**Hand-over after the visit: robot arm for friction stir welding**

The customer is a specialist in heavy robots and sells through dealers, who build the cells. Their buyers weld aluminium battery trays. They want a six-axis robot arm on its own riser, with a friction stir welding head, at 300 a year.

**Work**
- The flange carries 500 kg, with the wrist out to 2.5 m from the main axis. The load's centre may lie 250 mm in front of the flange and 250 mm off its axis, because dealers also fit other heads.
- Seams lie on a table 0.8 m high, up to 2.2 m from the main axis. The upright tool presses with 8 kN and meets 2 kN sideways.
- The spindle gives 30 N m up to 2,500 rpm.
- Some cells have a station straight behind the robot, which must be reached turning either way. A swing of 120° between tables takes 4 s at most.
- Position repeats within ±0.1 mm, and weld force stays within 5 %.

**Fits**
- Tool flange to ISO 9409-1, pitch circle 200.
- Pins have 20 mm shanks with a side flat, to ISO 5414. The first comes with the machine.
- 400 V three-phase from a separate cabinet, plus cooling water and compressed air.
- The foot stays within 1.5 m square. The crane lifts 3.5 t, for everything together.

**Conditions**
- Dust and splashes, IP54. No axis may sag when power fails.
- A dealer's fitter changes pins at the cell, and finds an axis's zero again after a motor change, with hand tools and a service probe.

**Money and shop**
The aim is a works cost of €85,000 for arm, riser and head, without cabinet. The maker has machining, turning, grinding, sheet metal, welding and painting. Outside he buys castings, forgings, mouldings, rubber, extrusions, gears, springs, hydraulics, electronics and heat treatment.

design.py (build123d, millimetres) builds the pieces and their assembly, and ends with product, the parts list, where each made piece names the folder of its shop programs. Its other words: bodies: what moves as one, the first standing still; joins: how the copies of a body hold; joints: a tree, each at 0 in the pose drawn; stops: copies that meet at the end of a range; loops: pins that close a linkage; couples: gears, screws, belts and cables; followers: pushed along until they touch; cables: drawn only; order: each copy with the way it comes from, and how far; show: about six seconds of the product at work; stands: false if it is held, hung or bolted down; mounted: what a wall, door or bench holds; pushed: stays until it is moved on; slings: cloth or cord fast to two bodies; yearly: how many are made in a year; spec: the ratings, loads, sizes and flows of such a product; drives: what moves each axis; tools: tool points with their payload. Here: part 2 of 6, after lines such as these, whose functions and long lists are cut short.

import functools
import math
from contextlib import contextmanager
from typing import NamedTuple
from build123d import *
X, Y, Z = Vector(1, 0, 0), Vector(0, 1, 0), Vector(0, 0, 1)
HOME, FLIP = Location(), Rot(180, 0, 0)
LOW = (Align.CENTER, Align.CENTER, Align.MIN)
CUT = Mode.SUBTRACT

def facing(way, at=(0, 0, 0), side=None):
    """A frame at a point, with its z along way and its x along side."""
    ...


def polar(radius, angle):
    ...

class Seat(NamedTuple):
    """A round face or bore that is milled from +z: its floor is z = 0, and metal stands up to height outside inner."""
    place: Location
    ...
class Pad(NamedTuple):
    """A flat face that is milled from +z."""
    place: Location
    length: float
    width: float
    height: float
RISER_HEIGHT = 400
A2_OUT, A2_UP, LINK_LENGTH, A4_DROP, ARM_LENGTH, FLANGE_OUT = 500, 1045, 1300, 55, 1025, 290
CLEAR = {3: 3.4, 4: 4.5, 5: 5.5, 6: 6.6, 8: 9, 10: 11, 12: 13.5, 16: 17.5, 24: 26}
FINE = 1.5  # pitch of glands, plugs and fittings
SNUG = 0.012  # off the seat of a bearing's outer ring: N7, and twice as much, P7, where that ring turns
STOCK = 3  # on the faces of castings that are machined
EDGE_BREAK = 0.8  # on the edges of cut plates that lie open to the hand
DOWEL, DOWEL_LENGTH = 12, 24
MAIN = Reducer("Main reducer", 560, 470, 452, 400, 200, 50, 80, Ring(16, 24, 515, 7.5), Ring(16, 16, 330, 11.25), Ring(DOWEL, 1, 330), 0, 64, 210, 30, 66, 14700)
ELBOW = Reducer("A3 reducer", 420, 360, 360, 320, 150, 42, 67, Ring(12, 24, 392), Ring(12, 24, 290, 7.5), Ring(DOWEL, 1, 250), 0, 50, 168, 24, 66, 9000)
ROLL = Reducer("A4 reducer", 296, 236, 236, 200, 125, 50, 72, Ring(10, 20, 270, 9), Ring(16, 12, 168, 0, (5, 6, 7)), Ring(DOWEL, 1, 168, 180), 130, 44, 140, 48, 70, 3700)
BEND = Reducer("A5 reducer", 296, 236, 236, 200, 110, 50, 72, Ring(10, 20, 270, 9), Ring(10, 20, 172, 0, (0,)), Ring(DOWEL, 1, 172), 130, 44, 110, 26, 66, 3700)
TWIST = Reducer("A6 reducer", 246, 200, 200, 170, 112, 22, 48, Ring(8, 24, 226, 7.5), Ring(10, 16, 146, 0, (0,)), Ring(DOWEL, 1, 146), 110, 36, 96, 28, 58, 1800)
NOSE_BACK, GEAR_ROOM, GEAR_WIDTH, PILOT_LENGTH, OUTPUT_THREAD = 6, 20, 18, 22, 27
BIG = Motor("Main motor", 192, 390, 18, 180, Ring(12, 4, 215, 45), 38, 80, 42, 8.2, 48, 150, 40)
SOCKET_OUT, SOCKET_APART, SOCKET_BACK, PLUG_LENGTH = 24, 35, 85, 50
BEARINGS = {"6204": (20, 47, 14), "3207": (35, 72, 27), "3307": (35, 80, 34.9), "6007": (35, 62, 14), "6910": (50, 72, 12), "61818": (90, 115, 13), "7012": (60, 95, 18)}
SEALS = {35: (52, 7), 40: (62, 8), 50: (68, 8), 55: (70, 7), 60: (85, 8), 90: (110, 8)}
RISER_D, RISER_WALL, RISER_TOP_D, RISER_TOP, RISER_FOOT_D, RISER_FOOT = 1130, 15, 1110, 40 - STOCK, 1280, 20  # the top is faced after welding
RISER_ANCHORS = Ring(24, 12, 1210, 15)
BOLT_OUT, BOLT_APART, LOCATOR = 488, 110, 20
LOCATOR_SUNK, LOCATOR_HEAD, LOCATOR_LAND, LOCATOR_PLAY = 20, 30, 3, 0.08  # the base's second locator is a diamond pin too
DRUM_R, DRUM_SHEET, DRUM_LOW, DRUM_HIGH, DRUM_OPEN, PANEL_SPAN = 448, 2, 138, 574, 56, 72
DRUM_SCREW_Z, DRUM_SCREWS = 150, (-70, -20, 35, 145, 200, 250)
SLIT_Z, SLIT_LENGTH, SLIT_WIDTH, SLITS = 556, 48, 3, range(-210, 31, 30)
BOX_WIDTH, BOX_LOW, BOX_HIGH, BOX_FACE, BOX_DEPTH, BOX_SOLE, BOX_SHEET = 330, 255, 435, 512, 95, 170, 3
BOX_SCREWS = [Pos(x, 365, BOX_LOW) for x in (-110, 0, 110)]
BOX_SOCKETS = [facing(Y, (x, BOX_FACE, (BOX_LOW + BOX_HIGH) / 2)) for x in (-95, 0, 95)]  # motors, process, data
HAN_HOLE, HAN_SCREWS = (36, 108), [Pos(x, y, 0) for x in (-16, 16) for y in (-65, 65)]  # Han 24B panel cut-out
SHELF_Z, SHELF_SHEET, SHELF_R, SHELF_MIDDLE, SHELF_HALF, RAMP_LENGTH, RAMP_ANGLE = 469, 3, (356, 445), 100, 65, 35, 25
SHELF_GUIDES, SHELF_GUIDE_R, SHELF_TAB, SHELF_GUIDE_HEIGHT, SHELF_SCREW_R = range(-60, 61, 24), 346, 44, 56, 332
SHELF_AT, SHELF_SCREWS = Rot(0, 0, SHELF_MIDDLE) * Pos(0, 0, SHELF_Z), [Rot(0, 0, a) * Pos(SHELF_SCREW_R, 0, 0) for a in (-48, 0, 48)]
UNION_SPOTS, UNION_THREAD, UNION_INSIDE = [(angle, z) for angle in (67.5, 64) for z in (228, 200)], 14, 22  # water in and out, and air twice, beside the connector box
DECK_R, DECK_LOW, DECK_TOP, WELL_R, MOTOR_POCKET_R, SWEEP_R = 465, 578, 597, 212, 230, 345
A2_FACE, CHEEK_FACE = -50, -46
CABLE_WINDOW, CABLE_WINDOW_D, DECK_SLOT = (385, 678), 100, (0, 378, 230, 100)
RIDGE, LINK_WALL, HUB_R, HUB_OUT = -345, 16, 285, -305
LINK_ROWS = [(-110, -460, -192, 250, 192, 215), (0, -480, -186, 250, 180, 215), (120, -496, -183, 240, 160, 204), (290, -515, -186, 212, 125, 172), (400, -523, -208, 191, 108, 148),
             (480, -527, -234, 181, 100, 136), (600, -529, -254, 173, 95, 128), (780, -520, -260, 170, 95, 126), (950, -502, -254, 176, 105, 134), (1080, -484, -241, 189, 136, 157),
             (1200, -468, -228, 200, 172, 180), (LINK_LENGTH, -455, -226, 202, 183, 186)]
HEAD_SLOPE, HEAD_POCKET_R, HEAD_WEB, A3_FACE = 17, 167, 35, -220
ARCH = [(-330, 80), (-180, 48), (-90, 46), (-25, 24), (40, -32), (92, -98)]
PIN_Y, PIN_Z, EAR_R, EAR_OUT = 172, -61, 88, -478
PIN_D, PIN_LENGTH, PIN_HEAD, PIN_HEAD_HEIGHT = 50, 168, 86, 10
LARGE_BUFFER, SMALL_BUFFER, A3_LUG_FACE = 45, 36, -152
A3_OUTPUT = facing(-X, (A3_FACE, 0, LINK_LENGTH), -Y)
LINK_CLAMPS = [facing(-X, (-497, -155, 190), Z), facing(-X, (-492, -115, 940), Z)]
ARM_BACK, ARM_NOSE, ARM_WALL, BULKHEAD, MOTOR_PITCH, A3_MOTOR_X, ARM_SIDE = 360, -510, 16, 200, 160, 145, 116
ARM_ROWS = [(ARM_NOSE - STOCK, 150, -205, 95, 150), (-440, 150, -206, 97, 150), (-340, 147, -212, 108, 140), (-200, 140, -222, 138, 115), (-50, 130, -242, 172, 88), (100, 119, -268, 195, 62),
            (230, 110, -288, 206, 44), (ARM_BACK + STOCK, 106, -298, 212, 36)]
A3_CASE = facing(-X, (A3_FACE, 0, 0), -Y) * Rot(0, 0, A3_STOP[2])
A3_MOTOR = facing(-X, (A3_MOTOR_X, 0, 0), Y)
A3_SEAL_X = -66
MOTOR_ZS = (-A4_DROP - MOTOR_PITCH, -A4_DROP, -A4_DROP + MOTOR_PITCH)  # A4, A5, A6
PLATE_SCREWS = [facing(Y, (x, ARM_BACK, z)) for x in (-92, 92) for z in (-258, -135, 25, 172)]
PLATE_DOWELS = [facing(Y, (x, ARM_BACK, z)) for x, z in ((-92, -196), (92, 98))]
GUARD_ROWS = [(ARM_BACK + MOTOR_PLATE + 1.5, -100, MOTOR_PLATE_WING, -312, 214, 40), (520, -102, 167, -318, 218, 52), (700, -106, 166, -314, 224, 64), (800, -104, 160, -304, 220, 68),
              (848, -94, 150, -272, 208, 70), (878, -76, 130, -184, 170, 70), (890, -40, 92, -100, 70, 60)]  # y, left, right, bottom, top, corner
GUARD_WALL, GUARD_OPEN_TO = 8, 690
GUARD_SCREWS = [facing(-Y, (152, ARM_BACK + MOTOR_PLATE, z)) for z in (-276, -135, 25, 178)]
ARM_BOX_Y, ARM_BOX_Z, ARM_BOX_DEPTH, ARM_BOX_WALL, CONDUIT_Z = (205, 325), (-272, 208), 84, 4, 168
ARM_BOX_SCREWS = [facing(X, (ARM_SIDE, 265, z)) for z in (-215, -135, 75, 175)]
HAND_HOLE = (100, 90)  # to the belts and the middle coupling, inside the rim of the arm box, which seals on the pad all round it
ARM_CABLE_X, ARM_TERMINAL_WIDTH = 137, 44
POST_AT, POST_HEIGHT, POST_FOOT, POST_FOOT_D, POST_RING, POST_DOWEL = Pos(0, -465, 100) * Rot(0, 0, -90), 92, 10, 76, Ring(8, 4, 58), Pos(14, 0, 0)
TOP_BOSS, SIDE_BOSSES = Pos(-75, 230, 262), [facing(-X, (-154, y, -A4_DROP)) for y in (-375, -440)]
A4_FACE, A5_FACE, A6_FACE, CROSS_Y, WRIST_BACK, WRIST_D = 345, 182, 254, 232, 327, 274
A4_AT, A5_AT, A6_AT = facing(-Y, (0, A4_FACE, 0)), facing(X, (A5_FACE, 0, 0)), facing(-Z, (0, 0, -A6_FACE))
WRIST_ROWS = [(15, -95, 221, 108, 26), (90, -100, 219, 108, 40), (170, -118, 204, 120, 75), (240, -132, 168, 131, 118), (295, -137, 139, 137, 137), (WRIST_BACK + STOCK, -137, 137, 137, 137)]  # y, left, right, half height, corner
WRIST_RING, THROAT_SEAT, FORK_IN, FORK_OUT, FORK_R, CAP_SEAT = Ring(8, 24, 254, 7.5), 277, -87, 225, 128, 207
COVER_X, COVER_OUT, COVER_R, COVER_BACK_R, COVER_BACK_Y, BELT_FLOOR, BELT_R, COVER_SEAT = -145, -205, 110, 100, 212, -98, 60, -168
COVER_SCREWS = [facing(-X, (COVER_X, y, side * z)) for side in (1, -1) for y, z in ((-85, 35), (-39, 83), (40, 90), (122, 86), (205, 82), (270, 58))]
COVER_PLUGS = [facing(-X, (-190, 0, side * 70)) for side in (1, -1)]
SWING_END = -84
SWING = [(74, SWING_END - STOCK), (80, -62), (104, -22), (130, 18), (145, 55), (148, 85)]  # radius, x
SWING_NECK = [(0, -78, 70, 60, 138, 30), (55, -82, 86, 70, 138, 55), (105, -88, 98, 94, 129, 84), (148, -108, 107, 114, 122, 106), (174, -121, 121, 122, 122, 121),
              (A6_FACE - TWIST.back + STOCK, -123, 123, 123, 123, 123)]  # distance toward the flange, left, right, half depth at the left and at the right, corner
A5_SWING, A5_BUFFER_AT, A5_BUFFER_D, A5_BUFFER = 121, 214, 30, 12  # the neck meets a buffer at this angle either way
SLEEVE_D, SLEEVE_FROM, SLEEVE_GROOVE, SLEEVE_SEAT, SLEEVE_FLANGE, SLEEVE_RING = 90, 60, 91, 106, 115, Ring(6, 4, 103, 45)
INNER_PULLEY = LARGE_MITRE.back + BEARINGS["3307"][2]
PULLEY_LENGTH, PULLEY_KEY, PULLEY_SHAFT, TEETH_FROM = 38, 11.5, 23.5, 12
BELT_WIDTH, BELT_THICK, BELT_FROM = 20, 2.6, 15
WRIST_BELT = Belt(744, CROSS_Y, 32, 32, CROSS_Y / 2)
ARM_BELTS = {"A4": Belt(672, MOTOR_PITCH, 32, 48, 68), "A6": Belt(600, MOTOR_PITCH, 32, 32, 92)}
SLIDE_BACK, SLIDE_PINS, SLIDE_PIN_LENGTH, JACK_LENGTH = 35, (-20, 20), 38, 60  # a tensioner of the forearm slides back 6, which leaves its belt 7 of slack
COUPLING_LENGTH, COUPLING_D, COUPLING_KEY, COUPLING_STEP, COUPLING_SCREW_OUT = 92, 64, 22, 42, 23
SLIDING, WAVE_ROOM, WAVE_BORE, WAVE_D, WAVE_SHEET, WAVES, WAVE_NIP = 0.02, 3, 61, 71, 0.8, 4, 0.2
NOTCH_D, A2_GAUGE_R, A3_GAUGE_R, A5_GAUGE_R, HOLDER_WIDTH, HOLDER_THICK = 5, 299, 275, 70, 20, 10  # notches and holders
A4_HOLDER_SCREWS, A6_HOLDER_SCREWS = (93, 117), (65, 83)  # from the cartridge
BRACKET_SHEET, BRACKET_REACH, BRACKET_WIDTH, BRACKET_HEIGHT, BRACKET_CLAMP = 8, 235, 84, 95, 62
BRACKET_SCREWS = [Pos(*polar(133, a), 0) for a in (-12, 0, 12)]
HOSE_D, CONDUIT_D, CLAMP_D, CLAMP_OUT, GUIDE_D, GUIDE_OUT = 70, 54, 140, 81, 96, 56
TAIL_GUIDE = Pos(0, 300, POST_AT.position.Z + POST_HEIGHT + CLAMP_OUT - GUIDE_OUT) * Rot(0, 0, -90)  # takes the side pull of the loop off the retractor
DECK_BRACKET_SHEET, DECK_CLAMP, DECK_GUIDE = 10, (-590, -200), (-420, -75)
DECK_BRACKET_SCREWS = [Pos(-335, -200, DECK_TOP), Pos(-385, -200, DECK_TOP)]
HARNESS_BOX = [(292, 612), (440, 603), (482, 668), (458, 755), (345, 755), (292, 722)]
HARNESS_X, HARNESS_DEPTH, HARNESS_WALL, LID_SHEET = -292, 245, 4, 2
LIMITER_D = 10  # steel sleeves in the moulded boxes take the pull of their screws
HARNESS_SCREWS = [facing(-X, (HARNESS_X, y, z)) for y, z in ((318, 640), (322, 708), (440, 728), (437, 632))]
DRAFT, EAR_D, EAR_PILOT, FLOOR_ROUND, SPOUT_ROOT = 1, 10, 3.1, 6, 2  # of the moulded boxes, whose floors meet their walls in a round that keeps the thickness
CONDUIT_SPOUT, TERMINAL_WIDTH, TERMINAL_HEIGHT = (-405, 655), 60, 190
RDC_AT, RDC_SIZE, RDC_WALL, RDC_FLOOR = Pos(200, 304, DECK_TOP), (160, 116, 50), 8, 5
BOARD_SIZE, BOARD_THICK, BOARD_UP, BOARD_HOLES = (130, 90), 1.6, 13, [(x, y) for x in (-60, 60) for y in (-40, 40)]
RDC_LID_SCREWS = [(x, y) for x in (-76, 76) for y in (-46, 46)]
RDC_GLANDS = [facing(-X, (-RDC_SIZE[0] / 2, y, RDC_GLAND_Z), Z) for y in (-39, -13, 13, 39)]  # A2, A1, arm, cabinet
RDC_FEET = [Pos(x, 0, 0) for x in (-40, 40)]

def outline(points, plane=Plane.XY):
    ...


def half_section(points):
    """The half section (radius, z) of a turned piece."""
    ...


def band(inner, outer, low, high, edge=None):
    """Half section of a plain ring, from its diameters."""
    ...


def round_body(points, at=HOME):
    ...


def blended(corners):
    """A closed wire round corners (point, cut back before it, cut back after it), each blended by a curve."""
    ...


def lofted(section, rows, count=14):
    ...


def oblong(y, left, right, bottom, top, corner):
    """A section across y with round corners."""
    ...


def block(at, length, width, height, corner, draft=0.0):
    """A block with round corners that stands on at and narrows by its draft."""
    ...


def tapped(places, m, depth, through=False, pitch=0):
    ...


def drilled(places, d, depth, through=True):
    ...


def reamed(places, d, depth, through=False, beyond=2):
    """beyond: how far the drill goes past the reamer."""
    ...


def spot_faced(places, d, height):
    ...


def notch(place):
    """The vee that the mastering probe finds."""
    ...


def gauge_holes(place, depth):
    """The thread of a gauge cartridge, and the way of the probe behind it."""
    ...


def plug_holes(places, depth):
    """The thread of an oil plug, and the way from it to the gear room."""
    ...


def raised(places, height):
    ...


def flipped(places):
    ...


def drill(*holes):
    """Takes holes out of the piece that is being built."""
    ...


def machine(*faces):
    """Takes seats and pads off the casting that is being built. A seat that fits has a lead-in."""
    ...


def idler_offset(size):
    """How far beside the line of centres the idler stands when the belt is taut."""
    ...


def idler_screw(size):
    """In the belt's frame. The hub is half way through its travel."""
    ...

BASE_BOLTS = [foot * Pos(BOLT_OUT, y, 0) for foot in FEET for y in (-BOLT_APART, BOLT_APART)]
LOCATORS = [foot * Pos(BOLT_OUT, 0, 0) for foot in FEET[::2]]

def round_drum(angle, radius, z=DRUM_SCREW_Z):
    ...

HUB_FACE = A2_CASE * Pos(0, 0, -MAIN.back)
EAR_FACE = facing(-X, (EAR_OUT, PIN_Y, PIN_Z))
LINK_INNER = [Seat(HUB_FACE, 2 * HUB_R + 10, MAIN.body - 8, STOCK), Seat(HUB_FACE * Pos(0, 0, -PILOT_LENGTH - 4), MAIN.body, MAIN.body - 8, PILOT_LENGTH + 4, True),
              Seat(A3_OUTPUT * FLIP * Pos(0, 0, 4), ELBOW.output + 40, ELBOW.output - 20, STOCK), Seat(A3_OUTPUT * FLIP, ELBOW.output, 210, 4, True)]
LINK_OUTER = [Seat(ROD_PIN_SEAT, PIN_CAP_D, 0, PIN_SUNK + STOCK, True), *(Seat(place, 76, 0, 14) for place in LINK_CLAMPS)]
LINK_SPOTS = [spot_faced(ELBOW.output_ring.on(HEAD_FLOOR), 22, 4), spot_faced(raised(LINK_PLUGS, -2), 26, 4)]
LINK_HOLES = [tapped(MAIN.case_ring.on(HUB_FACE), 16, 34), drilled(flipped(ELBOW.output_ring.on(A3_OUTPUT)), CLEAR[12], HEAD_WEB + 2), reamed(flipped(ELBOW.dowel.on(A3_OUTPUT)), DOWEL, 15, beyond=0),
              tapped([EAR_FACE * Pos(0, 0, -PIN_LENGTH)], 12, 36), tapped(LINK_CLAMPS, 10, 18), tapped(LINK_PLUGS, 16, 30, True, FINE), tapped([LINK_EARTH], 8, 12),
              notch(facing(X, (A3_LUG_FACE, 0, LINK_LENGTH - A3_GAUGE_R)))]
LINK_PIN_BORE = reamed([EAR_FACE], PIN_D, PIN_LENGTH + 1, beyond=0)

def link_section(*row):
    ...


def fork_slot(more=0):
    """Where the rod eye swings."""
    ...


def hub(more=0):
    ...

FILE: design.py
@functools.cache
def link_skin():
    with BuildPart() as skin:
        add(lofted(link_section, LINK_ROWS, 22))
        head = Face(link_section(*LINK_ROWS[-1])).split(Plane.XZ, Keep.BOTTOM)
        add(Solid.revolve(head, 180, Axis((0, 0, LINK_LENGTH), X)))
        add(Pos(-438, 0, LINK_LENGTH) * Rot(0, HEAD_SLOPE, 0) * Solid.make_box(200, 600, 600, Plane((-200, -300, -300))), mode=CUT)
        with BuildSketch(Plane.YZ.offset(-600)):
            with BuildLine():
                Spline(*ARCH)
                Polyline(ARCH[-1], (PIN_Y, -100), (330, -40), (330, -300), (-330, -300), ARCH[0])
            make_face()
        extrude(amount=500, dir=X, mode=CUT)
        add(hub())
        add(round_body([(0, STOCK), (EAR_R - 4, STOCK, 10), (EAR_R, EAR_OUT - RIDGE), (EAR_R - 2, EAR_OUT - HUB_OUT - 10), (0, EAR_OUT - HUB_OUT - 10)], EAR_FACE))
        add(round_body([(0, -4 - STOCK), (ELBOW.output / 2 + 14, -4 - STOCK), (ELBOW.output / 2 + 20, 22), (0, 22)], A3_OUTPUT))
        add(round_body([(0, -10), (ELBOW.output / 2 - 4, -10), (ELBOW.output / 2 - 6, -STOCK), (112, -STOCK), (106, 8), (0, 8)], A3_OUTPUT), mode=CUT)
        add(block(facing(X, (-256, 0, LINK_LENGTH - 258)), 84, 68, A3_LUG_FACE + 256, 16, 2))  # lug for the A3 buffers
        add(block(Rot(35, 0, 0) * facing(-Y, (HUB_OUT + 34, 14 - HUB_R, 0)), 40, 116, 24, 16, 12))  # pad on the hub's front
        add(block(facing(X, (-270, 0, 835)), 110, 64, 22, 14, 10))  # pad on the inner face
        add([round_body([(0, STOCK), (25, STOCK, 2), (32, -75), (0, -75)], place) for place in LINK_CLAMPS])
        add(round_body([(0, HEAD_WEB + 7), (40, HEAD_WEB + 7), (46, HEAD_WEB + 12), (86, HEAD_WEB + 12), (100, HEAD_WEB + 2), (HEAD_POCKET_R - 4, HEAD_WEB + 2, 6), (HEAD_POCKET_R + 3, 300), (0, 300)], A3_OUTPUT), mode=CUT)
        for z, x, tilt in ((950, -498, 7), (175, -498.5, -6.5)):  # sunk panels for type plates
            add(block(facing(-X, (x, 0, z)) * Rot(tilt, 0, 0) * Pos(0, 0, 14) * FLIP, 148, 72, 14, 20, 15), mode=CUT)
        for y in (-62, 62):  # flutes along the outer face
            flute = Face(Wire([Edge.make_three_point_arc((0, 0, -560), (40, 0, 0), (0, 0, 560)), Edge.make_line((0, 0, 560), (0, 0, -560))]))
            add(Pos(-561, y, 600) * Rot(0, 0.7, 0) * Rot(0, 0, 180) * Solid.revolve(flute, 360, Axis.Z), mode=CUT)
    return skin.part


@functools.cache
def link_rooms():
    """The hollow of the arm with its two mouths, the slot for the rod eye, the oil room of the reducer, and the cored hole of the pin."""
    rows = [(z, outer + LINK_WALL + 8, inner - LINK_WALL, half - LINK_WALL, outer_half - 8, inner_half - 9) for z, outer, inner, half, outer_half, inner_half in LINK_ROWS]
    with BuildPart() as hollow:
        add(lofted(link_section, [(68, *rows[2][1:]), *rows[3:10], (1178, *rows[10][1:])], 16))
        add(block(Pos(-390, 30, -2), 104, 120, 80, 24))
        add([round_body(band(0, 2 * HUB_R + 6, HUB_OUT - 2, 0), facing(X)), fork_slot(18), round_body(band(0, 2 * (HEAD_POCKET_R + 22), 0, 300), A3_OUTPUT)], mode=CUT)
        add(block(Pos(-390, -72, -20), 108, 176, 130, 28))
        add(block(Pos(-392, 0, 1070), 112, 84, 110, 34))
    with BuildPart() as oil:
        revolve(half_section([(0, 10), (MAIN.body / 2 - 4, 10), (MAIN.body / 2 - 4, -PILOT_LENGTH - 8), (MAIN.body / 2 - 6, -148, 14), (0, -148)]))
        add(round_body([(0, -160), (44, -160), (36, -128, 5), (0, -128)], HUB_FACE.inverse() * facing(X, (A2_FACE - MAIN.back, PIN_Y, PIN_Z))), mode=CUT)
    return max(hollow.part.solids(), key=lambda solid: solid.volume), fork_slot(), HUB_FACE * oil.part, round_body(band(0, PIN_D - 8, STOCK - PIN_LENGTH, 10), EAR_FACE)


def make_link_arm():
    with BuildPart() as link:
        add(link_skin())
        for room in link_rooms():
            add(room, mode=CUT)
        machine(*LINK_INNER, *LINK_OUTER)
        drill(*LINK_SPOTS, LINK_PIN_BORE, *LINK_HOLES)
    return link.part


# ---- Forearm
NOSE_FACE = facing(-Y, (0, ARM_NOSE, -A4_DROP))
BARREL_FACE = A3_CASE * Pos(0, 0, -ELBOW.back)
NOSE_PILOT = 200
A3_GAUGE, A3_GAUGE_EAR = facing(X, (-118, 0, -A3_GAUGE_R)), 29
ARM_PLUGS = [facing(Z * side, (A3_SEAL_X - 11, 0, z)) for side, z in ((-1, -256), (1, 217))]  # drain and filler, between the reducer and the floor of its room
ARM_BELT_AT = {axis: facing(Y, (0, BULKHEAD + k * PULLEY_LENGTH, MOTOR_ZS[k]), Z) for k, axis in enumerate(ARM_BELTS)}
TENSIONERS = [ARM_BELT_AT[axis] * facing(Y, (size.idler, idler_offset(size), BELT_FROM + BELT_WIDTH / 2)) for axis, size in ARM_BELTS.items()]  # at the roller, with z toward the wall
JACKS = [at * Pos(0, 0, ARM_SIDE - at.position.X) for at in TENSIONERS]  # under the arm box
COUPLING_WAYS = [facing(X, (ARM_SIDE, BULKHEAD + 2 * PULLEY_LENGTH + COUPLING_KEY, z - COUPLING_SCREW_OUT)) for z in MOTOR_ZS[::2]]  # for the key that tightens a coupling
ARM_EARTH = facing(X, (ARM_SIDE, 224, -245), Z)
ARM_REDUCER_SIDE = [Seat(BARREL_FACE, ELBOW.flange + 14, ELBOW.body - 8, STOCK), Seat(A3_CASE * Pos(0, 0, GEAR_ROOM - ELBOW.length - 2), ELBOW.body, ELBOW.body - 8, ELBOW.length - GEAR_ROOM + 2 - ELBOW.back, True),
                    Seat(facing(-X, (A3_SEAL_X, 0, 0)), 90, 40, STOCK), Seat(facing(-X, (A3_SEAL_X + SEALS[40][1], 0, 0)), SEALS[40][0], 44, SEALS[40][1], True)]
ARM_MOTOR_SIDE = [Seat(A3_MOTOR * FLIP, 290, 120, STOCK), Seat(A3_MOTOR * FLIP * Pos(0, 0, -6), BIG.pilot, 120, 6, True), Pad(facing(X, (ARM_SIDE, 265, sum(ARM_BOX_Z) / 2), Z), 500, 132, STOCK)]
ARM_FRONT = [Seat(NOSE_FACE, 320, NOSE_PILOT - 8, STOCK), Seat(NOSE_FACE * Pos(0, 0, -8), NOSE_PILOT, NOSE_PILOT - 8, 8, True)]
ARM_REAR = [Pad(facing(Y, (0, ARM_BACK, -43), Z), 530, 230, STOCK)] + [
    face for z, (name, fit, room) in zip(MOTOR_ZS, (("6204", -SNUG, 0), ("6910", SLIDING, WAVE_ROOM), ("6204", -SNUG, 0))) for face in (
        Seat(facing(Y, (0, BULKHEAD, z)), BEARINGS[name][1] + 22, BEARINGS[name][1] - 10, STOCK),
        Seat(facing(Y, (0, BULKHEAD - BEARINGS[name][2] - room, z)), BEARINGS[name][1] + fit, BEARINGS[name][1] - 10, BEARINGS[name][2] + room, True))]
ARM_TOP = [Seat(POST_AT, POST_FOOT_D + 12, 0, STOCK), Seat(TAIL_GUIDE, 72, 0, STOCK)]
SIDE_WALL = 40
ARM_HOLES = [[tapped(ELBOW.case_ring.on(BARREL_FACE), 12, 29)],
             [tapped(flipped(BIG.ring.on(A3_MOTOR)), 12, 26), tapped(ARM_BOX_SCREWS, 6, 14), tapped(JACKS, 10, SIDE_WALL, True),
              reamed([jack * Pos(x, 0, 0) for jack in JACKS for x in SLIDE_PINS], DOWEL, SIDE_WALL, True), drilled(COUPLING_WAYS, 16, SIDE_WALL)],
             [tapped(ROLL.case_ring.on(NOSE_FACE), 10, 24)], [tapped(PLATE_SCREWS, 10, 24), reamed(PLATE_DOWELS, DOWEL, DOWEL_LENGTH / 2)],
             [tapped(POST_RING.on(POST_AT), 8, 17), tapped([TAIL_GUIDE], 10, 19), *gauge_holes(A3_GAUGE, A3_GAUGE_EAR), *(hole for plug in ARM_PLUGS for hole in plug_holes([plug], abs(plug.position.Z) - 164)), tapped([ARM_EARTH], 8, 16)]]


def arm_section(y, half, bottom, top, corner):
    return oblong(y, -half, half, bottom, top, corner)


@functools.cache
def forearm_casting():
    with BuildPart() as hollow:
        add(lofted(arm_section, [(y, half - ARM_WALL, bottom + ARM_WALL, top - ARM_WALL, corner - ARM_WALL) for y, half, bottom, top, corner in [(-468, *ARM_ROWS[1][1:]), *ARM_ROWS[2:6], (BULKHEAD - 22, 114, -280, 200, 50)]], 10))
        add(round_body([(0, -200), (200, -200), (200, A3_SEAL_X + 20, 24), (0, A3_SEAL_X + 20)], facing(X)), mode=CUT)
        add(round_body([(0, 105), (135, 105, 12), (135, 200), (0, 200)], facing(X)), mode=CUT)
        add(round_body(band(0, NOSE_PILOT - 8, -60, 20), NOSE_FACE))
        add(round_body(band(0, 120, 60, 200), facing(X)))
        add(round_body([(0, -30), (42, -30), (46, 20), (0, 20)], POST_AT * Pos(0, 0, -12)), mode=CUT)
        add([round_body([(0, 0), (27, 0), (30, -100), (0, -100)], plug) for plug in ARM_PLUGS], mode=CUT)
    with BuildPart() as arm:
        add(lofted(arm_section, ARM_ROWS, 14))
        with BuildSketch(Plane.XZ) as barrel:
            with BuildLine():
                Spline((211, A3_FACE + ELBOW.back - STOCK), (214, -90), (208, 0), (182, 85), (138, A3_MOTOR_X + STOCK))
                Polyline((138, A3_MOTOR_X + STOCK), (0, A3_MOTOR_X + STOCK), (0, A3_FACE + ELBOW.back - STOCK), (211, A3_FACE + ELBOW.back - STOCK))
            make_face()
        add(facing(X) * revolve(barrel.sketch, mode=Mode.PRIVATE))
        add(block(facing(X, (70, 265, sum(ARM_BOX_Z) / 2), Z), 486, 126, ARM_SIDE + STOCK - 70, 14, 2))
        add([round_body([(0, STOCK), (seat.d / 2 - 4, STOCK), (seat.d / 2 - 2, -18), (0, -18)], seat.place) for seat in ARM_TOP])
        add([round_body([(0, 0), (18, 0, 2), (27, -45), (0, -45)], plug) for plug in ARM_PLUGS])
        add(round_body([(0, 0), (22, 0, 3), (25, -84), (0, -84)], TOP_BOSS))
        add([round_body([(0, 0), (14, 0), (28, -14), (0, -14)], boss) for boss in SIDE_BOSSES])
        with BuildSketch(Plane(A3_GAUGE)) as ear:
            Polygon((-12, -18), (12, -18), (44, 80), (-44, 80), align=None)
            fillet(ear.vertices().group_by(Axis.Y)[0], 14)
        extrude(ear.sketch, -A3_GAUGE_EAR)
        add(hollow.part, mode=CUT)
        add(round_body([(0, 10), (ELBOW.body / 2 - 4, 10), (ELBOW.body / 2 - 4, -66), (168, -70), (167, -87, 5), (44, -87), (41, -84), (0, -84)], BARREL_FACE), mode=CUT)
        add(round_body(band(0, 46, -100, 0), facing(X)), mode=CUT)
        add(Solid.make_loft([oblong(y, -half, half, bottom, top, 24) for y, half, bottom, top in ((BULKHEAD + STOCK, 76, -268, 178), (ARM_BACK + 10, 79, -280, 186))], ruled=True), mode=CUT)
        add([round_body(band(0, BEARINGS[name][1] - 8, -40, 20), facing(Y, (0, BULKHEAD, z))) for z, name in zip(MOTOR_ZS, ("6204", "6910", "6204"))], mode=CUT)
        add(block(facing(X, (60, sum(ARM_BOX_Y) / 2, -A4_DROP)), *HAND_HOLE, 80, 16), mode=CUT)
    return arm.part


def make_forearm():
    with BuildPart() as arm:
        add(forearm_casting())
        machine(*ARM_REDUCER_SIDE, *ARM_MOTOR_SIDE, *ARM_FRONT, *ARM_REAR, *ARM_TOP)
        drill(*(hole for side in ARM_HOLES for hole in side))
    return arm.part


GUARD_FACE = [Seat(place, 32, 0, STOCK) for place in GUARD_SCREWS]
GUARD_HOLES = [tapped(GUARD_SCREWS, 8, 20)]


@functools.cache
def guard_casting():
    walls = [polar(GUARD_WALL - 0.5 * (slope > 0), slope) for slope in (0, 0, 0, 10, 35, 65, 85)]
    inner = [(y - end, left + wall, right - wall, bottom + wall, top - wall, corner - wall) for (wall, end), (y, left, right, bottom, top, corner) in zip(walls, GUARD_ROWS)]
    with BuildPart() as guard:
        add(lofted(oblong, GUARD_ROWS, 16))
        add(lofted(oblong, [(ARM_BACK, *inner[0][1:]), *inner[1:]], 16), mode=CUT)
        add(block(facing(-Y, (-75, GUARD_OPEN_TO, 54)), 400, 680, 400, 30), mode=CUT)
        add([round_body([(0, STOCK), (12, STOCK), (12, -34), (5, -50), (0, -50)], place) for place in GUARD_SCREWS])
    return guard.part


def make_motor_guard():
    with BuildPart() as guard:
        add(guard_casting())
        machine(*GUARD_FACE)
        drill(*GUARD_HOLES)
    return guard.part


# ---- Wrist body, its cover and the swing housing
SLEEVE_SEATS = [facing(-X, (BELT_FLOOR, y, 0)) for y in (0, CROSS_Y)]
WRIST_FACE = facing(Y, (0, WRIST_BACK, 0))
CAP_FACE = facing(X, (CAP_SEAT, 0, 0))
A5_GAUGE = facing(-X, (COVER_X, 0, A5_GAUGE_R))  # behind the upper plug of the cover
WRIST_BELT_AT = facing(-X, (-INNER_PULLEY, 0, 0))
WRIST_IDLER = WRIST_BELT_AT * idler_screw(WRIST_BELT)

MITRE_PLUGS = [facing(Z * side, (0, 203, side * 59)) for side in (1, -1)]  # filler and drain of the mitre gears' room
A5_BUFFERS = [Rot(side * (180 - A5_SWING), 0, 0) * facing(Z * side, (0, A5_BUFFER_AT, -side * (TWIST.flange / 2 + A5_BUFFER))) for side in (1, -1)]
WRIST_LEFT = [Pad(facing(-X, (COVER_X, 101, 0)), 440, 240, STOCK)] + [face for place, deep in zip(SLEEVE_SEATS, (12, 76)) for face in (
    Seat(place, SLEEVE_FLANGE + 2, SLEEVE_D - 8, STOCK), Seat(place * Pos(0, 0, -deep), SLEEVE_D, SLEEVE_D - 8, deep, True))] + [Seat(WRIST_IDLER, 46, 0, STOCK)]
WRIST_RIGHT = [Seat(CAP_FACE, 208, BEND.recess - 8, FORK_OUT - CAP_SEAT), Seat(A5_AT * Pos(0, 0, -STOCK - 1), BEND.recess, BEND.recess - 8, CAP_SEAT - A5_FACE + STOCK + 1, True)]
WRIST_INSIDE = Seat(A5_AT * FLIP, 216, BEND.recess, STOCK)
WRIST_REAR = [Seat(WRIST_FACE, 300, SLEEVE_D - 8, STOCK), Seat(WRIST_FACE * Pos(0, 0, -72), SLEEVE_D, SLEEVE_D - 8, 72, True)]
WRIST_HOLES = [[tapped(COVER_SCREWS, 8, 16), tapped(SLEEVE_RING.on(SLEEVE_SEATS[0]), 6, FORK_IN - BELT_FLOOR, True), tapped(SLEEVE_RING.on(SLEEVE_SEATS[1]), 6, 11),
                tapped([WRIST_IDLER], 10, FORK_IN + INNER_PULLEY, True)],
               [drilled(BEND.output_ring.on(CAP_FACE), CLEAR[10], CAP_SEAT - A5_FACE), reamed(BEND.dowel.on(CAP_FACE), DOWEL, CAP_SEAT - A5_FACE + STOCK, True)],
               [tapped(WRIST_RING.on(WRIST_FACE), 8, 16), drilled(flipped(ROLL.output_ring.on(A4_AT, A4_FACE - WRIST_BACK)), CLEAR[16], WRIST_BACK - THROAT_SEAT + 1)],
               [spot_faced(ROLL.output_ring.on(A4_AT, A4_FACE - THROAT_SEAT), 26, 150)], [*gauge_holes(A5_GAUGE, FORK_IN - COVER_X), *plug_holes(MITRE_PLUGS, 40), tapped(A5_BUFFERS, 8, 10)]]


def egg(x, front, back, back_y=COVER_BACK_Y):
    """Outline of the belt arm: two round ends and the lines that touch them."""
    turn = math.degrees(math.asin((front - back) / back_y))
    a, b = (Vector(x, *polar(front, 90 - turn)), Vector(x, back_y, 0) + Vector(0, *polar(back, 90 - turn)))
    c, d = (Vector(p.X, p.Y, -p.Z) for p in (b, a))
    return Wire([Edge.make_line(a, b), Edge.make_three_point_arc(b, (x, back_y + back, 0), c), Edge.make_line(c, d), Edge.make_three_point_arc(d, (x, -front, 0), a)])


def belt_arm_section(x, less):
    return egg(x, COVER_R - less, COVER_BACK_R - less)


def neck_section(z, left, right, near, far, corner, more=0):
    return blended([((x, y, z), corner + more, corner + more) for x, y in ((left - more, -near - more), (right + more, -far - more), (right + more, far + more), (left - more, near + more))])


@functools.cache
def wrist_casting():
    with BuildPart() as throat:
        add(round_body([(0, 100), (101, 100), (98, THROAT_SEAT - STOCK, 2), (0, THROAT_SEAT - STOCK)], facing(Y)))
        add(Solid.make_loft([oblong(y, 40, right, -half, half, 34) for y, right, half in ((125, 165, 58), (205, 158, 56), (262, 124, 50))], ruled=True))
        add(Solid.make_box(60, 220, 220, Plane((-126, 80, -110))), mode=CUT)
        add([round_body([(0, 168), (58, 168, 22), (58, 300), (0, 300)], facing(Y)), round_body(band(0, 116, 0, 100), facing(-X, (0, CROSS_Y, 0)))], mode=CUT)
        add(Solid.make_box(70, 90, 116, Plane((-90, CROSS_Y, -58))), mode=CUT)
        add([round_body([(0, 0), (12, 0), (14, -10), (0, -10)], plug) for plug in MITRE_PLUGS], mode=CUT)
    with BuildPart() as wrist:
        add(lofted(lambda y, left, right, half, corner: oblong(y, left, right, -half, half, corner), WRIST_ROWS, 12))
        add(round_body([(0, FORK_IN), (128, FORK_IN), (150, -62), (156, -30), (156, 168), (140, A5_FACE + 2), (0, A5_FACE + 2)], facing(X)), mode=CUT)
        add([Solid.make_box(100, 120, 300, Plane((FORK_IN - 99.5, -20, -150))), throat.part], mode=CUT)
        add(lofted(belt_arm_section, [(COVER_X - STOCK, 0), (-122, 1), (-104, 8), (-93, 19), (FORK_IN, 32)], 7))
        for side in (1, -1):  # room for the flange at the ends of its swing
            add(facing(Vector(0, *polar(1, side * (180 - A5_SWING)))) * lofted(lambda *row: neck_section(*row, more=5), [(70, -76, *SWING_NECK[1][2:]), *SWING_NECK[2:], (340, *SWING_NECK[-1][1:])], 14), mode=CUT)
        add(round_body([(0, -STOCK), (104, -STOCK), (107, 3), (FORK_R, 3, 3), (FORK_R, FORK_OUT - A5_FACE, 7), (0, FORK_OUT - A5_FACE)], A5_AT))
        add(round_body([(BEND.recess / 2 - 4, -20), (BEND.recess / 2 - 4, STOCK), (100, STOCK), (101, 30), (0, 30), (0, -20)], CAP_FACE * Pos(0, 0, 0)) + round_body(band(0, BEND.recess - 8, -10, 10), A5_AT), mode=CUT)
        add(Solid.make_loft([egg(x, r, r, CROSS_Y) for x, r in ((COVER_X - 10, BELT_R + 2), (BELT_FLOOR - STOCK, BELT_R))], ruled=True), mode=CUT)
        add([round_body(band(0, SLEEVE_D - 8, -deep, 10), place) for place, deep in zip(SLEEVE_SEATS, (20, 136))], mode=CUT)
        add(round_body([(0, 10), (SLEEVE_D / 2 - 4, 10), (SLEEVE_D / 2 - 4, -80), (34, -100), (0, -100)], WRIST_FACE), mode=CUT)
        add(round_body([(0, STOCK), (17, STOCK), (19, -14), (0, -14)], WRIST_IDLER))
        add([block(at, A5_BUFFER_D + 6, 2 * A5_BUFFER_D, 20, 12, -5) for at in A5_BUFFERS], mode=CUT)
        add(block(Rot(25, 0, 0) * facing(-Y, (CAP_SEAT - 2, 4 - FORK_R, 0)), 22, 36, 10, 5, -15), mode=CUT)  # sunk field in the rim
    return wrist.part


def make_wrist_body():
    with BuildPart() as wrist:
        add(wrist_casting())
        machine(*WRIST_LEFT, *WRIST_RIGHT, WRIST_INSIDE, *WRIST_REAR)
        drill(*(hole for side in WRIST_HOLES for hole in side))
    return wrist.part


COVER_FACE = [Pad(facing(X, (COVER_X, 101, 0)), 440, 240, STOCK)]
COVER_HOLES = [[drilled(flipped(COVER_SCREWS), CLEAR[8], COVER_X - COVER_SEAT + 1)],
               [spot_faced(raised(COVER_SCREWS, COVER_X - COVER_SEAT), 18, 36), spot_faced(COVER_PLUGS, 24, 16), tapped(COVER_PLUGS, 16, 16, True, FINE)]]


@functools.cache
def cover_casting():
    with BuildPart() as room:
        add(lofted(belt_arm_section, [(COVER_X + 10, 10), (-163, 12), (-179, 19), (-190, 30), (-195, 44), (-197, 60)], 8))
        add([round_body([(0, 60), (18, 60), (15, -15), (0, -15)], place) for place in COVER_SCREWS], mode=CUT)
        add([round_body([(0, 20), (18, 20), (16, -14), (0, -14)], place) for place in COVER_PLUGS], mode=CUT)
    with BuildPart() as cover:
        add(lofted(belt_arm_section, [(COVER_X + STOCK, 0), (-163, 3), (-181, 11), (-195, 27), (-202, 44), (COVER_OUT, 60)], 10))
        add(room.part, mode=CUT)
    return cover.part


def make_wrist_cover():
    with BuildPart() as cover:
        add(cover_casting())
        machine(*COVER_FACE)
        drill(*(hole for side in COVER_HOLES for hole in side))
    return cover.part


SWING_FACE, HAND_FACE, HAND_SLEEVE = A5_AT * Pos(0, 0, -BEND.back), A6_AT * Pos(0, 0, -TWIST.back), facing(-Z, (0, 0, BELT_FLOOR))
TRUNNION = facing(-X, (SWING_END, 0, 0))
A6_HOLDER = facing(X, (127, 0, -261), Z)
A6_HOLDER_PAD = Pad(A6_HOLDER * Pos(sum(A6_HOLDER_SCREWS) / 2, 0, 0) * Rot(0, 0, 90), 34, 40, STOCK)
# filler and drain of the A5 reducer with the last mitre pair, and of the A6 reducer
A5_PLUGS = [Rot(angle, 0, 0) * facing(Y, (50, 136, 0)) for angle in (70, -15)]
A6_PLUGS = [Rot(0, 0, angle) * facing(Y, (0, 95, -124)) for angle in (-5, 55)]
SWING_RIGHT = [Seat(SWING_FACE, BEND.flange + 6, BEND.body - 8, STOCK), Seat(A5_AT * Pos(0, 0, GEAR_ROOM - BEND.length - 3), BEND.body, BEND.body - 8, BEND.length - GEAR_ROOM + 3 - BEND.back, True), A6_HOLDER_PAD]
TRUNNION_SEAL = TRUNNION * Pos(0, 0, -BEARINGS["61818"][2] - SEALS[90][1] - 1)  # between the gear room and the bearing
SWING_LEFT = [Seat(TRUNNION, 160, 100, STOCK), Seat(TRUNNION * Pos(0, 0, -BEARINGS["61818"][2]), BEARINGS["61818"][1] - SNUG, 100, BEARINGS["61818"][2], True),
              Seat(TRUNNION_SEAL, SEALS[90][0], 100, SEALS[90][1] + 1, True)]
SWING_BELOW = [Seat(HAND_FACE, TWIST.flange + 14, TWIST.body - 8, STOCK), Seat(A6_AT * Pos(0, 0, GEAR_ROOM - TWIST.length - 1), TWIST.body, TWIST.body - 8, TWIST.length - GEAR_ROOM + 1 - TWIST.back, True),
               Seat(HAND_SLEEVE, SLEEVE_FLANGE + 2, SLEEVE_D - 8, STOCK), Seat(HAND_SLEEVE * Pos(0, 0, -56), SLEEVE_D, SLEEVE_D - 8, 56, True)]
SWING_HOLES = [[tapped(BEND.case_ring.on(SWING_FACE), 10, 21)], [tapped(TWIST.case_ring.on(HAND_FACE), 8, 17)], [tapped(SLEEVE_RING.on(HAND_SLEEVE), 6, 11)],
               [tapped([A6_HOLDER * Pos(x, 0, 0) for x in A6_HOLDER_SCREWS], 6, 13), notch(facing(-X, (SWING_END, 0, A5_GAUGE_R))), *plug_holes(A5_PLUGS, 68), *plug_holes(A6_PLUGS, 38)]]


def bell(points, end):
    """Half section with a smooth side through points, running straight on to end."""
    side = [Vector(r, 0, z) for r, z in points]
    corners = [side[-1], Vector(points[-1][0], 0, end), Vector(0, 0, end), Vector(0, 0, points[0][1]), side[0]]
    return Face(Wire([Edge.make_spline(side, [side[1] - side[0], Z]), *(Edge.make_line(a, b) for a, b in zip(corners, corners[1:]))]))


@functools.cache
def swing_casting():
    with BuildPart() as swing:
        add(facing(X, side=Z) * Solid.revolve(bell(SWING, A5_FACE - BEND.back + STOCK), 360, Axis.Z))
        add(facing(-Z) * lofted(neck_section, SWING_NECK, 22))
        add(block(A6_HOLDER_PAD.place * Pos(0, 0, -14), 28, 36, 14 + STOCK, 5, 2))
        add(block(facing(-X, (-106, 0, -175)), 62, 34, 19, 6, 8))  # pad on the neck
        add([round_body([(0, 0), (13, 0), (16, 50), (0, 50)], plug) for plug in A5_PLUGS + A6_PLUGS], mode=CUT)
        add(round_body([(0, -100), (52, -100), (52, -48), (71, 0, 10), (71, 67, 5), (102, 67, 5), (103, 84), (BEND.body / 2 - 4, 86), (BEND.body / 2 - 4, 130), (0, 130)], facing(X, side=Z)), mode=CUT)
        add(round_body([(0, 30), (SLEEVE_D / 2 - 4, 30), (SLEEVE_D / 2 - 4, STOCK - BELT_FLOOR), (60, STOCK - BELT_FLOOR), (61, 139, 5), (84, 139, 4), (86, 158), (TWIST.body / 2 - 4, 160), (TWIST.body / 2 - 4, 220), (0, 220)], facing(-Z)), mode=CUT)
    return swing.part


def make_swing_housing():
    with BuildPart() as swing:
        add(swing_casting())
        machine(*SWING_RIGHT, *SWING_LEFT, *SWING_BELOW)
        drill(*(hole for side in SWING_HOLES for hole in side))
    return swing.part


# ---- Riser, drum, boxes and brackets
RISER_TOP_HOLES = [tapped(BASE_BOLTS, 24, RISER_TOP, True), reamed(LOCATORS, LOCATOR, LOCATOR_SUNK, beyond=0)]
RISER_TOP_BORE, RISER_FOOT_BORE = 820, 1040
RISER_FOOT_HOLES = [Seat(place, CLEAR[24], CLEAR[24], RISER_FOOT, True) for place in RISER_ANCHORS.on()]


def riser_ring(bore, d, low, high):
    return half_section([(bore / 2, low), (d / 2, low), (d / 2, high, EDGE_BREAK), (bore / 2, high)])


def make_riser_top():
    with BuildPart() as plate:
        revolve(riser_ring(RISER_TOP_BORE, RISER_TOP_D, -RISER_TOP, 0))
        drill(*RISER_TOP_HOLES)
    return plate.part


def rolled(radius, sheet, first, last, low, high):
    """A rolled sheet from one angle to another."""
    return Rot(0, 0, first) * Solid.revolve(half_section(band(2 * radius, 2 * (radius + sheet), low, high)), last - first, Axis.Z)


def make_riser_shell():
    with BuildPart() as shell:
        revolve(half_section(band(RISER_D - 2 * RISER_WALL, RISER_D, RISER_FOOT, RISER_HEIGHT - RISER_TOP)))
    return shell.part


def make_riser_foot():
    with BuildPart() as plate:
        revolve(riser_ring(RISER_FOOT_BORE, RISER_FOOT_D, 0, RISER_FOOT))
        machine(*RISER_FOOT_HOLES)
    return plate.part


DRUM_FROM, DRUM_TO = 90 + DRUM_OPEN / 2 - 360, 90 - DRUM_OPEN / 2
LAP_SCREWS = [(90 + side * (PANEL_SPAN + DRUM_OPEN) / 4, z) for side in (-1, 1) for z in (200, 552)]
PANEL_R, LAP_PILOT = DRUM_R + DRUM_SHEET, 3.8
PANEL_WINDOW = (BOX_WIDTH + 10, BOX_HIGH - BOX_LOW + 8)
UNIONS, UNION_HOLE = [round_drum(angle, PANEL_R + DRUM_SHEET, z) for angle, z in UNION_SPOTS], UNION_THREAD + 0.5


def make_drum():
    with BuildPart() as drum:
        add(rolled(DRUM_R, DRUM_SHEET, DRUM_FROM, DRUM_TO, DRUM_LOW, DRUM_HIGH))
        drill(drilled([round_drum(a, PANEL_R + 1) for a in DRUM_SCREWS], CLEAR[6], 5), drilled([round_drum(a, PANEL_R + 1, z) for a, z in LAP_SCREWS], LAP_PILOT, 5))
        add([round_drum(a, DRUM_R - 3, SLIT_Z) * Box(SLIT_LENGTH, SLIT_WIDTH, 16, mode=Mode.PRIVATE) for a in SLITS], mode=CUT)
    return drum.part


def make_drum_panel():
    half = math.degrees(math.asin(PANEL_WINDOW[0] / 2 / PANEL_R))
    with BuildPart() as panel:
        add(rolled(PANEL_R, DRUM_SHEET, 90 - PANEL_SPAN / 2, 90 + PANEL_SPAN / 2, DRUM_LOW, DRUM_HIGH))
        add(rolled(PANEL_R - 2, 6, 90 - half, 90 + half, BOX_LOW - 4, BOX_HIGH + 4), mode=CUT)
        drill(drilled([round_drum(a, PANEL_R + 3, z) for a, z in LAP_SCREWS], CLEAR[5], 5), drilled(raised(UNIONS, 1), UNION_HOLE, 5))
    return panel.part


def bend_section(radius, sheet, leg, back):
    """Section of a flange that stands up from a sheet lying on z = 0, with its outer face at 0 and the sheet toward -r."""
    outer = radius + sheet
    with BuildSketch() as sketch:
        with BuildLine():
            Polyline((-outer, sheet), (-back, sheet), (-back, 0), (-outer, 0))
            RadiusArc((-outer, 0), (0, outer), -outer)
            Polyline((0, outer), (0, leg), (-sheet, leg), (-sheet, outer))
            RadiusArc((-sheet, outer), (-outer, sheet), radius)
        make_face()
    return Plane.XZ * sketch.sketch.face()


def shelf_floor():
    """The level part of the chain's shelf, with the tabs for its screws."""
    with BuildSketch() as floor:
        Circle(SHELF_R[1])
        Circle(SHELF_R[0], mode=CUT)
        Polygon((0, 0), polar(1200, -SHELF_HALF), polar(1200, SHELF_HALF), align=None, mode=Mode.INTERSECT)
        with Locations(*SHELF_SCREWS):
            with Locations((12, 0)):
                RectangleRounded(52, SHELF_TAB, 8)
            Circle(CLEAR[8] / 2, mode=CUT)
    return floor.sketch


def make_chain_shelf():
    """Each end is bent down to a ramp."""
    edge, hinge = outline(band(2 * SHELF_R[0], 2 * SHELF_R[1], 0, SHELF_SHEET), Plane.XZ), Axis((0, 0, -SHELF_SHEET), -X)
    ramp = Solid.revolve(edge, RAMP_ANGLE, hinge) + Solid.extrude(edge, Y * RAMP_LENGTH).rotate(hinge, RAMP_ANGLE)
    guide = Rot(0, 0, 180) * Pos(-SHELF_GUIDE_R, -SHELF_TAB / 2, 0) * Solid.extrude(bend_section(SHELF_SHEET, SHELF_SHEET, SHELF_GUIDE_HEIGHT, 20), Y * SHELF_TAB)
    with BuildPart() as shelf:
        add(Rot(0, 0, SHELF_HALF) * ramp)
        mirror(about=Plane.XZ)
        extrude(shelf_floor(), SHELF_SHEET, dir=Z)
        add([Rot(0, 0, angle) * guide for angle in SHELF_GUIDES])
    return shelf.part


BOX_AT = facing(-Y, (0, BOX_FACE, (BOX_LOW + BOX_HIGH) / 2))
BOX_RADIUS = 3
BOX_FLANGES = [(0, BOX_WIDTH, BOX_HIGH - BOX_LOW, BOX_DEPTH), (180, BOX_WIDTH, BOX_HIGH - BOX_LOW, BOX_DEPTH), (90, BOX_HIGH - BOX_LOW, BOX_WIDTH, BOX_DEPTH), (270, BOX_HIGH - BOX_LOW, BOX_WIDTH, BOX_SOLE)]
BOX_NUTS, CLINCH_HOLE = [BOX_AT.inverse() * socket * screw for socket in BOX_SOCKETS for screw in HAN_SCREWS], 5.4


def make_connector_box():
    corner = BOX_RADIUS + BOX_SHEET
    with BuildPart() as box:
        Box(BOX_WIDTH - 2 * corner, BOX_HIGH - BOX_LOW - 2 * corner, BOX_SHEET, align=LOW)
        for turn, across, along, leg in BOX_FLANGES:
            add(Rot(0, 0, turn) * Pos(across / 2, corner - along / 2, 0) * Solid.extrude(bend_section(BOX_RADIUS, BOX_SHEET, leg, corner + 5), Y * (along - 2 * corner)))
        with Locations(*[BOX_AT.inverse() * socket for socket in BOX_SOCKETS]):
            Box(*HAN_HOLE, 10, mode=CUT)
        drill(drilled(BOX_NUTS, CLINCH_HOLE, BOX_SHEET), drilled([BOX_AT.inverse() * place for place in raised(BOX_SCREWS, BOX_SHEET)], CLEAR[8], BOX_SHEET))
    return box.part


DECK_BRACKET = [(DECK_CLAMP[0] - 40, DECK_CLAMP[1] - 30), (-310, DECK_CLAMP[1] - 30), (-310, DECK_CLAMP[1] + 45), (-470, DECK_CLAMP[1] + 45), (DECK_CLAMP[0] - 40, DECK_CLAMP[1] + 30)]
DECK_BRACKET_HOLES = [tapped([Pos(*DECK_CLAMP, DECK_TOP + DECK_BRACKET_SHEET)], 10, DECK_BRACKET_SHEET, True)]


def make_deck_bracket():
    with BuildPart() as bracket:
        extrude(outline(DECK_BRACKET, Plane.XY.offset(DECK_TOP)), DECK_BRACKET_SHEET, dir=Z)
        drill(drilled(raised(DECK_BRACKET_SCREWS, DECK_BRACKET_SHEET), CLEAR[10], DECK_BRACKET_SHEET), *DECK_BRACKET_HOLES)
    return bracket.part


BRACKET_INNER, BRACKET_RADIUS = 118, 12
BRACKET_FOOT = facing(X, (BRACKET_REACH, 0, -BRACKET_CLAMP), Z)


def make_hose_bracket():
    with BuildPart() as bracket:
        add(FLIP * Pos(BRACKET_REACH, -BRACKET_WIDTH / 2, 0) * Solid.extrude(bend_section(BRACKET_RADIUS, BRACKET_SHEET, BRACKET_HEIGHT, BRACKET_REACH - 100), Y * BRACKET_WIDTH))
        Cylinder(BRACKET_INNER, 40, mode=CUT)
        drill(drilled(flipped(raised(BRACKET_SCREWS, -BRACKET_SHEET)), CLEAR[8], BRACKET_SHEET), drilled([BRACKET_FOOT], CLEAR[10], BRACKET_SHEET))
    return bracket.part


POST_SHAPE = [(0, 0), (POST_FOOT_D / 2, 0, 0.5), (POST_FOOT_D / 2, POST_FOOT, 1), (20, POST_FOOT, 2), (20, POST_HEIGHT, 1), (0, POST_HEIGHT)]
POST_HOLES = [tapped([Pos(0, 0, POST_HEIGHT)], 10, 19), drilled(POST_RING.on(z=POST_FOOT), CLEAR[8], POST_FOOT), reamed([POST_DOWEL * Pos(0, 0, POST_HEIGHT)], 6, 8)]


def make_hose_post():
    with BuildPart() as post:
        revolve(half_section(POST_SHAPE))
        drill(*POST_HOLES)
    return post.part


GAUGE_SHAPE = [(0, -9), (5, -9, 1), (5, -3), (3.9, -2.6), (3.9, 0), (9.5, 0, 0.5), (9.5, 16, 0.5), (8, 16), (8, 28, 1), (0, 28)]
GAUGE_HOLES = [drilled([Pos(0, 0, 28)], 4, 37)]  # guides the sprung pin of the mastering probe


def make_gauge_cartridge():
    with BuildPart() as gauge:
        revolve(half_section(GAUGE_SHAPE))
        drill(*GAUGE_HOLES)
    return gauge.part


HOLDER_THREAD = tapped([Pos(0, 0, HOLDER_THICK)], 10, HOLDER_THICK, True)


def gauge_holder(screws):
    """A strap that holds a cartridge over the next link."""
    with BuildPart() as strap:
        with BuildSketch():
            with Locations((screws[1] / 2, 0)):
                SlotCenterToCenter(screws[1], HOLDER_WIDTH)
        extrude(amount=HOLDER_THICK)
        drill(HOLDER_THREAD, holder_holes(screws))
    return strap.part


def holder_holes(screws):
    return drilled([Pos(x, 0, HOLDER_THICK) for x in screws], CLEAR[6], HOLDER_THICK)


def make_a4_gauge_holder():
    return gauge_holder(A4_HOLDER_SCREWS)


def make_a6_gauge_holder():
    return gauge_holder(A6_HOLDER_SCREWS)


def harness_section(x, less):
    """Corners of the harness box, drawn in by less."""
    corners = [Vector(x, y, z) for y, z in HARNESS_BOX]
    out = []
    for before, point, after in zip(corners[-1:] + corners, corners, corners[1:] + corners[:1]):
        a, b = (before - point).normalized(), (after - point).normalized()
        out.append(point + (a + b) * (less / a.cross(b).length))
    return out


def drafted(depth):
    return depth * math.tan(math.radians(DRAFT))


def cone(d, low, high, at):
    """A pin or boss of a moulding, which is d across at high and grows toward low."""
    return round_body([(0, low), (d / 2 + drafted(abs(high - low)), low), (d / 2, high), (0, high)], at)


def spout(box, d, at):
    """Takes a hose into the moulded box that is being built. Its root is rounded."""
    add(cone(d + 9, -3, 28, at))
    fillet([edge for edge in box.edges() if abs((edge @ 0.5 - at.position).length - (d + 10) / 2) < 0.3], SPOUT_ROOT)
    add(cone(d + 2, 29, -8, at), mode=CUT)


def round_floor(form, less):
    """Rounds the closed end of a box, or of its room, which looks toward +x."""
    return form.fillet(FLOOR_ROUND - less, form.faces().sort_by(Axis.X)[-1].edges())


def harness_form(less, floor):
    """The outside of the harness box, or its room."""
    rim = HARNESS_X - HARNESS_DEPTH
    return round_floor(Solid.make_loft([blended([(point, 8 - less, 8 - less) for point in harness_section(x, less + drafted(x - rim))]) for x in (rim, HARNESS_X - floor)], ruled=True), less)


HARNESS_LID = [facing(-X, (HARNESS_X - HARNESS_DEPTH, y, z)) for y, z in HARNESS_BOX]
HARNESS_SPOUT = facing(-Y, (CONDUIT_SPOUT[0], HARNESS_BOX[0][0] + drafted(CONDUIT_SPOUT[0] - HARNESS_X + HARNESS_DEPTH), CONDUIT_SPOUT[1]))
HARNESS_RAIL = facing(-X, (HARNESS_X - HARNESS_DEPTH, 385, 678))
TERMINAL_SCREWS = [Pos(0, y, 0) for y in (-36, 36)]


def make_harness_box():
    with BuildPart() as box:
        add(harness_form(0, 0))
        add([cone(EAR_D, 0, -21, place) for place in HARNESS_LID])
        add(harness_form(HARNESS_WALL, HARNESS_WALL), mode=CUT)
        spout(box, CONDUIT_D, HARNESS_SPOUT)
        add(cone(CABLE_WINDOW_D - 6, -1, 8, facing(-X, (HARNESS_X, *CABLE_WINDOW))), mode=CUT)
        add([cone(EAR_PILOT, 1, -17, place) for place in HARNESS_LID], mode=CUT)
        drill(drilled(raised(HARNESS_SCREWS, HARNESS_WALL), LIMITER_D, HARNESS_WALL))
    return box.part


LID_EARTH = facing(X, (HARNESS_X - HARNESS_DEPTH, 446, 700), -Z)  # left bare of powder
HARNESS_LID_HOLES = [drilled(raised(HARNESS_LID, LID_SHEET), CLEAR[4], LID_SHEET), drilled([HARNESS_RAIL * screw * Pos(0, 0, LID_SHEET) for screw in TERMINAL_SCREWS], CLEAR[4], LID_SHEET),
                     drilled([LID_EARTH], CLEAR[8], LID_SHEET)]


def make_harness_lid():
    with BuildPart() as lid:
        with BuildSketch(Plane.YZ.offset(HARNESS_X - HARNESS_DEPTH)):
            Polygon(*HARNESS_BOX, align=None)
            with Locations(*HARNESS_BOX):
                Circle(EAR_D / 2)
        extrude(amount=LID_SHEET, dir=-X)
        drill(*HARNESS_LID_HOLES)
    return lid.part


ARM_BOX_MIDDLE = sum(ARM_BOX_Y) / 2


def on_arm_box(side, x, z):
    """A place on the box's rear (1) or front wall (-1)."""
    return facing(Vector(drafted(1), side, 0), (x, ARM_BOX_Y[side > 0] - side * drafted(x - ARM_SIDE), z), Z)


ARM_BOX_GLANDS = [on_arm_box(1, ARM_CABLE_X, z + side * SOCKET_APART) for z in MOTOR_ZS for side in (-1, 1)] + [on_arm_box(-1, 178, z) for z in (-SOCKET_APART, SOCKET_APART)]
ARM_BOX_HOLES = [drilled(ARM_BOX_GLANDS, 20.5, ARM_BOX_WALL)]
ARM_SPOUT = facing(-Y, (ARM_SIDE + 44, ARM_BOX_Y[0], CONDUIT_Z))
ARM_RAIL = facing(X, (ARM_SIDE + ARM_BOX_DEPTH - ARM_BOX_WALL, ARM_BOX_MIDDLE, sum(ARM_BOX_Z) / 2))
ARM_RAIL_SCREWS, ARM_RAIL_HOLE = [Pos(0, y, 0) for y in (-140, 0, 180)], 4.8  # ISO 273 coarse, which takes up the shrinkage of the box


def arm_box_form(less):
    """The outside of the arm box, or its room."""
    width, height = ARM_BOX_Y[1] - ARM_BOX_Y[0], ARM_BOX_Z[1] - ARM_BOX_Z[0]
    return round_floor(block(facing(X, (ARM_SIDE, ARM_BOX_MIDDLE, sum(ARM_BOX_Z) / 2)), width - 2 * less, height - 2 * less, ARM_BOX_DEPTH - less, 10 - less, DRAFT), less)


@functools.cache
def arm_box_moulding():
    with BuildPart() as box:
        add(arm_box_form(0))
        add(arm_box_form(ARM_BOX_WALL), mode=CUT)
        add([cone(17, ARM_BOX_DEPTH - 1, 0, place) for place in ARM_BOX_SCREWS])
        add([cone(11.5, ARM_BOX_DEPTH + 1, ARM_BOX_WALL, place) for place in ARM_BOX_SCREWS], mode=CUT)
        spout(box, CONDUIT_D, ARM_SPOUT)
        drill(drilled(raised(ARM_BOX_SCREWS, ARM_BOX_WALL), LIMITER_D, ARM_BOX_WALL), drilled([ARM_RAIL * screw * Pos(0, 0, ARM_BOX_WALL) for screw in ARM_RAIL_SCREWS], ARM_RAIL_HOLE, ARM_BOX_WALL))
    return box.part


def make_arm_box():
    with BuildPart() as box:
        add(arm_box_moulding())
        drill(*ARM_BOX_HOLES)
    return box.part


RDC_HOLES = [tapped([Pos(x, y, RDC_SIZE[2]) for x, y in RDC_LID_SCREWS], 4, 10), tapped([Pos(x, y, BOARD_UP) for x, y in BOARD_HOLES], 3, 7), drilled(raised(RDC_FEET, RDC_FLOOR), CLEAR[6], RDC_FLOOR)]
RDC_SIDE_HOLES = [tapped(RDC_GLANDS, 20, RDC_WALL + 5, True, FINE)]
RDC_CORNER, RDC_PAD = 8, (20, 15)  # the board lies on a pad in each corner
RDC_ROOM = RDC_SIZE[0] - 2 * RDC_WALL, RDC_SIZE[1] - 2 * RDC_WALL
RDC_WELLS = (RDC_ROOM[0], RDC_ROOM[1] - 2 * RDC_PAD[1]), (RDC_ROOM[0] - 2 * RDC_PAD[0], RDC_ROOM[1])


def make_resolver_box():
    length, width, height = RDC_SIZE
    with BuildPart() as box:
        Box(length, width, height, align=LOW)
        with BuildSketch(Plane.XY.offset(BOARD_UP)):
            RectangleRounded(*RDC_ROOM, RDC_CORNER)
        extrude(amount=height, mode=CUT)
        with BuildSketch(Plane.XY.offset(RDC_FLOOR)):
            for well_size in RDC_WELLS:
                RectangleRounded(*well_size, RDC_CORNER)
        extrude(amount=height, mode=CUT)
        drill(*RDC_HOLES, *RDC_SIDE_HOLES)
    return box.part


def make_resolver_lid():
    with BuildPart() as lid:
        Box(*RDC_SIZE[:2], LID_SHEET, align=LOW)
        drill(drilled([Pos(x, y, LID_SHEET) for x, y in RDC_LID_SCREWS], CLEAR[4], LID_SHEET))
    return lid.part


def make_resolver_board():
    with BuildPart() as board:
        Box(*BOARD_SIZE, BOARD_THICK, align=LOW)
        drill(drilled([Pos(x, y, BOARD_THICK) for x, y in BOARD_HOLES], 3.2, BOARD_THICK))
    return board.part


# ---- Stops, adapters and shafts
STOP_FOOT, STOP_BLOCK = 10, 14

def seat_radius(bearing_name):
    return (BEARINGS[bearing_name][1] - SNUG) / 2


def sector(inner, outer, first, last, low, high):
    return rolled(inner, outer - inner, first, last, low, high)


def stop_sizes(reducer, half, middle, rise, buffer):
    """Radii of a stop bar: inside of its foot, inside and outside of its rim, outside of its end blocks."""
    rim = reducer.flange / 2 + (8 if rise < 0 else 3)
    return reducer.body / 2 + 4, rim, rim + 22, rim + buffer + 3


def stop_screws(reducer, half, *rest):
    ring = reducer.case_ring
    return tuple(k for k in range(ring.count) if abs((ring.first + k * 360 / ring.count + 180) % 360 - 180) < half)


def buffer_places(reducer, half, middle, rise, buffer):
    foot, rim, outer, end = stop_sizes(reducer, half, middle, rise, buffer)
    z = (rise + STOP_FOOT) / 2
    return [Rot(0, 0, side * half) * facing(Y * side, ((rim + end) / 2, 0, z)) for side in (-1, 1)]
